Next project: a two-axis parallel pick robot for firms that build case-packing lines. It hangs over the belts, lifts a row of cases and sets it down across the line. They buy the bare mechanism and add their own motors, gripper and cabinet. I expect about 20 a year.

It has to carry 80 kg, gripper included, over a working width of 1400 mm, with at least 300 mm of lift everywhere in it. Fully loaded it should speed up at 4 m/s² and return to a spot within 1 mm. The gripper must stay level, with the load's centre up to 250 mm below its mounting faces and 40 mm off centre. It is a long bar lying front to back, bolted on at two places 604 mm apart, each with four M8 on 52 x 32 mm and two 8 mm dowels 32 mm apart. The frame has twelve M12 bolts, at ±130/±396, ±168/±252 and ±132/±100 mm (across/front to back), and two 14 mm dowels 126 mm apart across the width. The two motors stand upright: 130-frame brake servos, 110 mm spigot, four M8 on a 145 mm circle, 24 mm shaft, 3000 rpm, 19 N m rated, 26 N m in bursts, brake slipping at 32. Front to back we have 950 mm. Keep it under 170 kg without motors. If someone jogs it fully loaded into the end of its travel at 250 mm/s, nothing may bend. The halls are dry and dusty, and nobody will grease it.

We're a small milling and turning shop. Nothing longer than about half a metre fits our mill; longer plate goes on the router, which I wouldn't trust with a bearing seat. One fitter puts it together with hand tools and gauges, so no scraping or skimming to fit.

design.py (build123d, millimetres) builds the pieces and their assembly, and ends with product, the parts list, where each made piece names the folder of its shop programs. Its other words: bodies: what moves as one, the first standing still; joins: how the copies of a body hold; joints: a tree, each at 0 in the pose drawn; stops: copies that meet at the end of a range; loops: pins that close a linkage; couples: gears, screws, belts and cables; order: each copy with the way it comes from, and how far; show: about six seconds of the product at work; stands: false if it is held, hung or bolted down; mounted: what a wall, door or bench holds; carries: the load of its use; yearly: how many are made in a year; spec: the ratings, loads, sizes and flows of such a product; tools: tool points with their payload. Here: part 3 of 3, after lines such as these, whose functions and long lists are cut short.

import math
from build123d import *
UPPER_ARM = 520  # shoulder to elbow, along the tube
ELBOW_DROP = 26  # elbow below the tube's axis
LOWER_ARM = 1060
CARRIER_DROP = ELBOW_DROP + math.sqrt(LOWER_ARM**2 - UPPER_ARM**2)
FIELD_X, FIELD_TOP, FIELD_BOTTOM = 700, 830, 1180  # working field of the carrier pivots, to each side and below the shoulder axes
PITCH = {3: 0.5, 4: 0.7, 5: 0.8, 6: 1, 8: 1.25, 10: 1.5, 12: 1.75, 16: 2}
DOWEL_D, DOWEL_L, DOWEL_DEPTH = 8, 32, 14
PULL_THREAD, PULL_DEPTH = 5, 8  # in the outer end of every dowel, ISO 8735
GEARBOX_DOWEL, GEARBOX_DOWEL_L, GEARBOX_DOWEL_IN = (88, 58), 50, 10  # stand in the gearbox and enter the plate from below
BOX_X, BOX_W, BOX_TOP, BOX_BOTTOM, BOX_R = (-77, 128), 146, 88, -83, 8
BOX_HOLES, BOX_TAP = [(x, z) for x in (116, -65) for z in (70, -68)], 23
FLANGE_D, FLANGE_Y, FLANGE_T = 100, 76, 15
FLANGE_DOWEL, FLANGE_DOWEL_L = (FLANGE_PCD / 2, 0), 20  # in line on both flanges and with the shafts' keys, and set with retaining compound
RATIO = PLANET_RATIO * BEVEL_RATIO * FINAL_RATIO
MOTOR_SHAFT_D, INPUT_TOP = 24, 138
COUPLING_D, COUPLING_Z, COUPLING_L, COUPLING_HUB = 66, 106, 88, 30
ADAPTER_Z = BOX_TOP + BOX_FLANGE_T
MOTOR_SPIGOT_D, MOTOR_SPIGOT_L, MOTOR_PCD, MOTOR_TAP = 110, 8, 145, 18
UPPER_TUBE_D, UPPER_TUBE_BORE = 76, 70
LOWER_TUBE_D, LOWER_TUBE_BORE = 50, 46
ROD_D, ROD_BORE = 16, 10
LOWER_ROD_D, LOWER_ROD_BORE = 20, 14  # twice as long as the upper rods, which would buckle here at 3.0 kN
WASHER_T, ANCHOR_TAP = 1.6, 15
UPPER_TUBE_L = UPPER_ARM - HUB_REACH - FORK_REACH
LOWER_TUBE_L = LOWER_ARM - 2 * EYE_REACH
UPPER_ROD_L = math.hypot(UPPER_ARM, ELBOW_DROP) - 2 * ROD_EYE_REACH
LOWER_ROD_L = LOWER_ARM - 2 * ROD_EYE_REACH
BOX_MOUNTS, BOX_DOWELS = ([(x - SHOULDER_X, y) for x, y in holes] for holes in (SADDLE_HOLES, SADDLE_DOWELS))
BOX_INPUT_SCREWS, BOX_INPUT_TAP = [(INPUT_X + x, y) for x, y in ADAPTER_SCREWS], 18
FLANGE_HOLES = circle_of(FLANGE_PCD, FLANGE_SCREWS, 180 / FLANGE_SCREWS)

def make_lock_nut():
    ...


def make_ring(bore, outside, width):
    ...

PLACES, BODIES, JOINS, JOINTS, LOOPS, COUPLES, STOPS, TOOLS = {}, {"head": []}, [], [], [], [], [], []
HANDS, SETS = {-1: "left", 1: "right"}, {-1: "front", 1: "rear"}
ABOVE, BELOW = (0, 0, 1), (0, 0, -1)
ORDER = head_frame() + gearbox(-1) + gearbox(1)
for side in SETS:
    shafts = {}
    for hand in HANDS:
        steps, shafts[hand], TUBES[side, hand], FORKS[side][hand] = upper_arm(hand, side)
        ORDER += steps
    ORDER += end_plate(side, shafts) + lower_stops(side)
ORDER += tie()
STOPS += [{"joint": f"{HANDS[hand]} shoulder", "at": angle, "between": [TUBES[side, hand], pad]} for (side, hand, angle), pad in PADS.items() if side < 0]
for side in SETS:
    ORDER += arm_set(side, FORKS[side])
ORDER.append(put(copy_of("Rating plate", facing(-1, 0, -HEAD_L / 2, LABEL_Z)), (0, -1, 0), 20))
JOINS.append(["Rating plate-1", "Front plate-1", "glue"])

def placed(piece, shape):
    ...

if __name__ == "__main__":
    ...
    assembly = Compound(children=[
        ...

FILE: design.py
        *placed("Washer", make_ring(8.4, 16, WASHER_T)),  # Washer
        *placed("Lock nut", make_lock_nut()),  # Lock nut
    ])


# ================================================================ product
ALUMINIUM, STAINLESS = "aluminium 6061-T6", "stainless steel 303"
STRONG_ALUMINIUM, HARD_STAINLESS = "aluminium 7075-T6", "stainless steel 420"
RUBBER = ("black rubber", "rubber NBR")
ROD_LAY_UP = "unidirectional under one twill ply, 125 GPa along it"
SILVER, BLACK, RED = "#b9b7bd anodised aluminium", "#151516 anodised aluminium", "#7c0a0f anodised aluminium"
GEARBOX = (f"right-angle servo gearbox reducer, planetary, spiral bevel and helical stages, {RATIO:g} to 1, two output flanges, "
           "600 N m rated, 1200 N m peak, 1800 N m emergency, 3 arcmin")


def made(name, finish, material=ALUMINIUM, folder=None):
    return {name: {"folder": folder or name.lower().replace(" ", "_"), "material": material, "finish": finish}}


def thread(size, start, way, depth, male=False):
    return {"male": male, "d": size, "pitch": PITCH[size], "from": list(start), "to": [s + w * depth for s, w in zip(start, way)]}


def carbon_tube(d, bore, length, lay_up="twill"):
    grams = round(math.pi / 4 * (d * d - bore * bore) * length * 0.00155)
    return {"bought": f"carbon fibre tube {d} x {bore}, {lay_up}, cut to {length:.1f}", "material": "carbon fibre composite", "finish": "#4a4b46 plastic", "grams": grams}


def gear_part(grams, material="hardened steel"):
    return {"bought": GEARBOX, "material": material, "finish": "ground steel", "grams": grams}


def ball_bearing(piece, name, finish="ground steel", grams=None):
    return {f"{piece} {ring} ring": {"bought": name, "material": "bearing steel", "finish": look, **({"grams": round(grams * share)} if grams else {})}
            for ring, look, share in (("inner", "ground steel", 0.35), ("outer", finish, 0.65))}


def pull_dowel(length):
    return {"bought": f"hardened dowel pin {DOWEL_D} m6 x {length} with inside thread M{PULL_THREAD}, steel, ISO 8735", "material": "hardened steel", "finish": "ground steel",
            "grams": round(0.39 * length - 2)}


def arms_for(x, drop):
    """The shoulder angles that bring the carrier pivots to x, at drop below the shoulder axes."""
    crank, reach = math.hypot(UPPER_ARM, ELBOW_DROP), math.hypot(x, drop)
    spread = math.degrees(math.acos((crank**2 + reach**2 - LOWER_ARM**2) / (2 * crank * reach)))
    level, lean = 90 - math.degrees(math.atan2(ELBOW_DROP, UPPER_ARM)), math.degrees(math.atan2(x, drop))
    return {"left shoulder": round(level - spread + lean, 1), "right shoulder": round(level - spread - lean, 1)}


# The robot is sold without motors, cables, controller or guard. Each adapter takes a brake servo of the 130 frame with an absolute
# encoder (6 kW, 19 N m rated, 3000 rpm: 450 degrees a second at the shoulder). The gears pass 87 % from rest and 92 % running.
# Limited to 26 N m, the motor gives 900 N m from rest, 960 running and 1200 at most braking; its holding brake slips at 32, which is 1470.
# With 80 kg a shoulder holds 260 N m in the middle and 525 at the field's edge, under the gearbox's rated 600; speeding up at 0.5 g asks 880.
# The gearbox is rated for pick cycles, in which it loses about 0.1 kW and can shed 0.2, and not for running on at full speed and torque.
# At 900 N m the flanks of its last two stages bear about 1500 MPa, their endurance limit, and at 600 N m 1250.
# The load's centre may lie 300 below the tool faces and 50 to either side. At worst, with both brakes shut at a corner of the field:
# a lower rod takes 2.3 kN and buckles at 6.6; an upper rod 3.0 and buckles at 12; a cheek's bearing 3.8 of its static 5.4;
# and a joint of the crank's bar 60 N m, where its screw, tightened to 20 kN, keeps it shut to 77.
# With both arms at their upper pads the elbows stand at 33.3 degrees, and they fold clear until both arms are 3.2 further up.
# At 960 N m the upper pads give 2.1 degrees and the lower ones 3.1. The lower pads of a shoulder take up 145 J in 6.4 degrees, which is 80 kg
# at 1.9 m/s. They catch a jog, a homing run or a slipping brake; at full speed the drives' safe limits of position and speed end the travel.
product = {
    "name": "Twin-arm two-axis parallel pick robot, 1400 mm, 80 kg",
    "yearly": 20,
    "pieces": {
        **made("Top plate", SILVER), **made("Front plate", SILVER), **made("Rear plate", SILVER), **made("Spine", SILVER),
        **made("Corner block", SILVER), **made("Mirrored block", SILVER), **made("Saddle", SILVER), **made("Tie plate", SILVER),
        **made("Stop bracket", SILVER), **made("Stop pad", *RUBBER), **made("Upper pad", *RUBBER), **made("Spine shim", "stainless steel", "stainless steel 304"),
        **made("Rating plate", BLACK, "aluminium 5052-H32"), **made("Motor adapter", SILVER),
        **made("Left shaft", "#6f6f6b steel", "steel C45"), **made("Right shaft", "#6f6f6b steel", "steel C45"),
        **made("Left disc", BLACK), **made("Right disc", BLACK), **made("Bearing ring", SILVER),
        **made("Shoulder hub", SILVER), **made("Elbow fork", SILVER), **made("Arm eye", BLACK), **made("Carrier", RED),
        **made("Pivot pin", "stainless steel", STAINLESS), **made("Crank pin", "stainless steel", STAINLESS), **made("Pivot spacer", "stainless steel", STAINLESS),
        **made("Elbow pin", "stainless steel", STAINLESS), **made("Elbow spacer", "stainless steel", STAINLESS),
        **made("Fork cap", SILVER, folder="pivot_cap"), **made("Carrier cap", RED, folder="pivot_cap"),
        **made("Front cheek", SILVER), **made("Rear cheek", SILVER), **made("Crank bar", "#b9b7bd steel", STAINLESS), **made("Crank cap", SILVER),
        **made("Pin washer", "stainless steel", STAINLESS), **made("Rod eye", BLACK, STRONG_ALUMINIUM),
        **made("Lower rod eye", BLACK, STRONG_ALUMINIUM),
        **made("Long sleeve", "stainless steel", HARD_STAINLESS), **made("Short sleeve", "stainless steel", HARD_STAINLESS),
        **made("Nose sleeve", "stainless steel", HARD_STAINLESS),
        "Upper tube": carbon_tube(UPPER_TUBE_D, UPPER_TUBE_BORE, UPPER_TUBE_L),
        "Lower tube": carbon_tube(LOWER_TUBE_D, LOWER_TUBE_BORE, LOWER_TUBE_L),
        "Upper rod": carbon_tube(ROD_D, ROD_BORE, UPPER_ROD_L, ROD_LAY_UP),
        "Lower rod": carbon_tube(LOWER_ROD_D, LOWER_ROD_BORE, LOWER_ROD_L, ROD_LAY_UP),

        "Gearbox housing": {"bought": GEARBOX, "material": "aluminium", "finish": "#a9a8a6 polished aluminium", "grams": 9000, "threads": [
            *[thread(12, (x, y, BOX_TOP), BELOW, BOX_TAP) for x, y in BOX_MOUNTS], *[thread(12, (x, y, BOX_BOTTOM), ABOVE, BOX_TAP) for x, y in BOX_MOUNTS],
            *[thread(8, (x, y, ADAPTER_Z), BELOW, BOX_INPUT_TAP) for x, y in BOX_INPUT_SCREWS]]},
        "Gearbox output": {"bought": GEARBOX, "material": "steel", "finish": "bright steel", "grams": 5800,
                           "threads": [thread(8, (x, y, s * FLANGE_Y), (0, 0, -s), FLANGE_T - 2) for x, y in FLANGE_HOLES for s in (1, -1)]},
        "Gearbox countershaft": gear_part(820), "Gearbox pinion": gear_part(480), "Gearbox input": gear_part(270), "Gearbox ring gear": gear_part(130),
        "Gearbox seal": {"bought": GEARBOX, "material": "rubber FKM", "finish": "black rubber", "grams": 60},
        "Gearbox output bearing": gear_part(280, "bearing steel"), "Gearbox countershaft bearing": gear_part(115, "bearing steel"),
        "Gearbox pinion bearing": gear_part(100, "bearing steel"), "Gearbox input bearing": gear_part(130, "bearing steel"),
        "Coupling": {"bought": f"metal bellows coupling with clamp hubs, {COUPLING_D} x {COUPLING_L}, bores {MOTOR_SHAFT_D}, 60 N m", "material": "steel", "finish": "#77767a steel", "grams": 900},
        **ball_bearing("Left bearing", "ball bearing 6912-2RS C3 60 x 85 x 13", grams=190),
        **ball_bearing("Right bearing", "ball bearing 6010-2RS 50 x 80 x 16", "blackened steel", 260),
        **ball_bearing("Pivot bearing", "ball bearing 6004-2RS C3 20 x 42 x 12, static rating 5 kN", grams=69),
        **ball_bearing("Elbow bearing", "double-row angular contact ball bearing 3004-2RS C3 20 x 42 x 16, static rating 9.6 kN", grams=90),
        **ball_bearing("Crank bearing", "double-row angular contact ball bearing 3002-2RS C3 15 x 32 x 13, static rating 5.4 kN", grams=45),
        "Dowel": pull_dowel(DOWEL_L), "Gearbox dowel": pull_dowel(GEARBOX_DOWEL_L), "Flange dowel": pull_dowel(FLANGE_DOWEL_L),
        "Rod bush": {"bought": "wrapped composite bush 12 x 14 x 10", "material": "steel, bronze and PTFE", "finish": "dark grey steel", "grams": 3},
        "Key": {"bought": "parallel key DIN6885 A 18 x 11 x 70, steel C45", "material": "steel C45", "finish": "bright steel", "grams": 103},
        # Every screw is set with medium-strength thread locker. Those that carry the shoulder's torque, the crank's moment or a rod are class 10.9, the others A2-70.
        # The rods' bolts (tip, nose, anchor and lug) are ordered with threads rolled after hardening.
        **{piece: {"bought": name, "finish": "zinc steel"} for piece, name in {
            "Head screw": "ISO4762 M12x35 10.9", "Gearbox screw": "ISO4762 M12x65 10.9", "Bracket screw": "ISO4762 M12x45 10.9",
            "Flange screw": "ISO4762 M8x20 10.9", "Clamp screw": "ISO4762 M8x30 10.9", "Bar bolt": "ISO4762 M8x25 10.9",
            "Tip bolt": "ISO4017 M8x25 10.9", "Nose bolt": "ISO4017 M8x30 10.9", "Anchor bolt": "ISO4017 M8x40 10.9", "Lug bolt": "ISO4017 M8x45 10.9",
            "Washer": "ISO7089 M8 300HV"}.items()},
        **{piece: {"bought": name, "finish": "stainless steel"} for piece, name in {
            "Adapter screw": "ISO4762 M8x100", "Disc screw": "ISO10642 M5x16", "Ring screw": "ISO10642 M4x16",
            "Cap screw": "ISO10642 M4x12", "Crank cap screw": "ISO10642 M3x10", "Eye screw": "ISO4762 M5x25", "Pin bolt": "ISO4017 M8x16",
            "Lock nut": "ISO4035 M8"}.items()},
    },
    "bodies": BODIES,
    "joins": JOINS,
    # Each shoulder has its whole range wherever the other stands.
    # The passive pivots don't turn all round: the loops and the pads set their travel
    "joints": JOINTS,
    "stops": STOPS,
    "loops": LOOPS,
    "couples": COUPLES,
    "tools": TOOLS,
    "carries": [{"on": [tool["on"] for tool in TOOLS], "newtons": 785}],
    # Arms and rods are bonded beforehand in jigs that set their lengths, and each fork square to its hub's keyway: spigots grit-blasted,
    # tubes abraded, recesses buttered full of toughened two-part epoxy (DP490 or like), cured at 65 C, and each arm proof-loaded to 1.5 times its peak.
    # The rear flanges' screws stay snug until front and rear elbows are set on one gauge. All flanges grip by friction, on bare, degreased faces, at 36 N m a screw.
    # The rods' sleeves stand on degreased faces. Their bolts take 28 N m, but only 16 in the short threads of the cheeks' tips; the lock nuts go on afterwards.
    # The head is built upside down and then hung in a stand
    "order": ORDER,
    "show": [{"move": arms_for(x, drop), "seconds": seconds} for x, drop, seconds in (
        (-FIELD_X, FIELD_TOP, 0.9), (-FIELD_X, FIELD_BOTTOM, 0.6), (-FIELD_X, FIELD_TOP, 0.6), (0, FIELD_TOP, 0.7),
        (FIELD_X, FIELD_TOP, 0.7), (FIELD_X, FIELD_BOTTOM, 0.6), (FIELD_X, FIELD_TOP, 0.6), (0, CARRIER_DROP, 0.9))],
    "stands": False,
    "mounted": ["Top plate-1"],
    "spec": {
        "grams": 145000,
        "mates": [["Motor adapter-1", f"PCD {MOTOR_PCD}"], ["Motor adapter-2", f"PCD {MOTOR_PCD}"], ["Carrier-1", "M8"], ["Carrier-2", "M8"]],
        "loads": [{"joint": f"{name} shoulder", "newton_metres": 960} for name in HANDS.values()],
    },
}
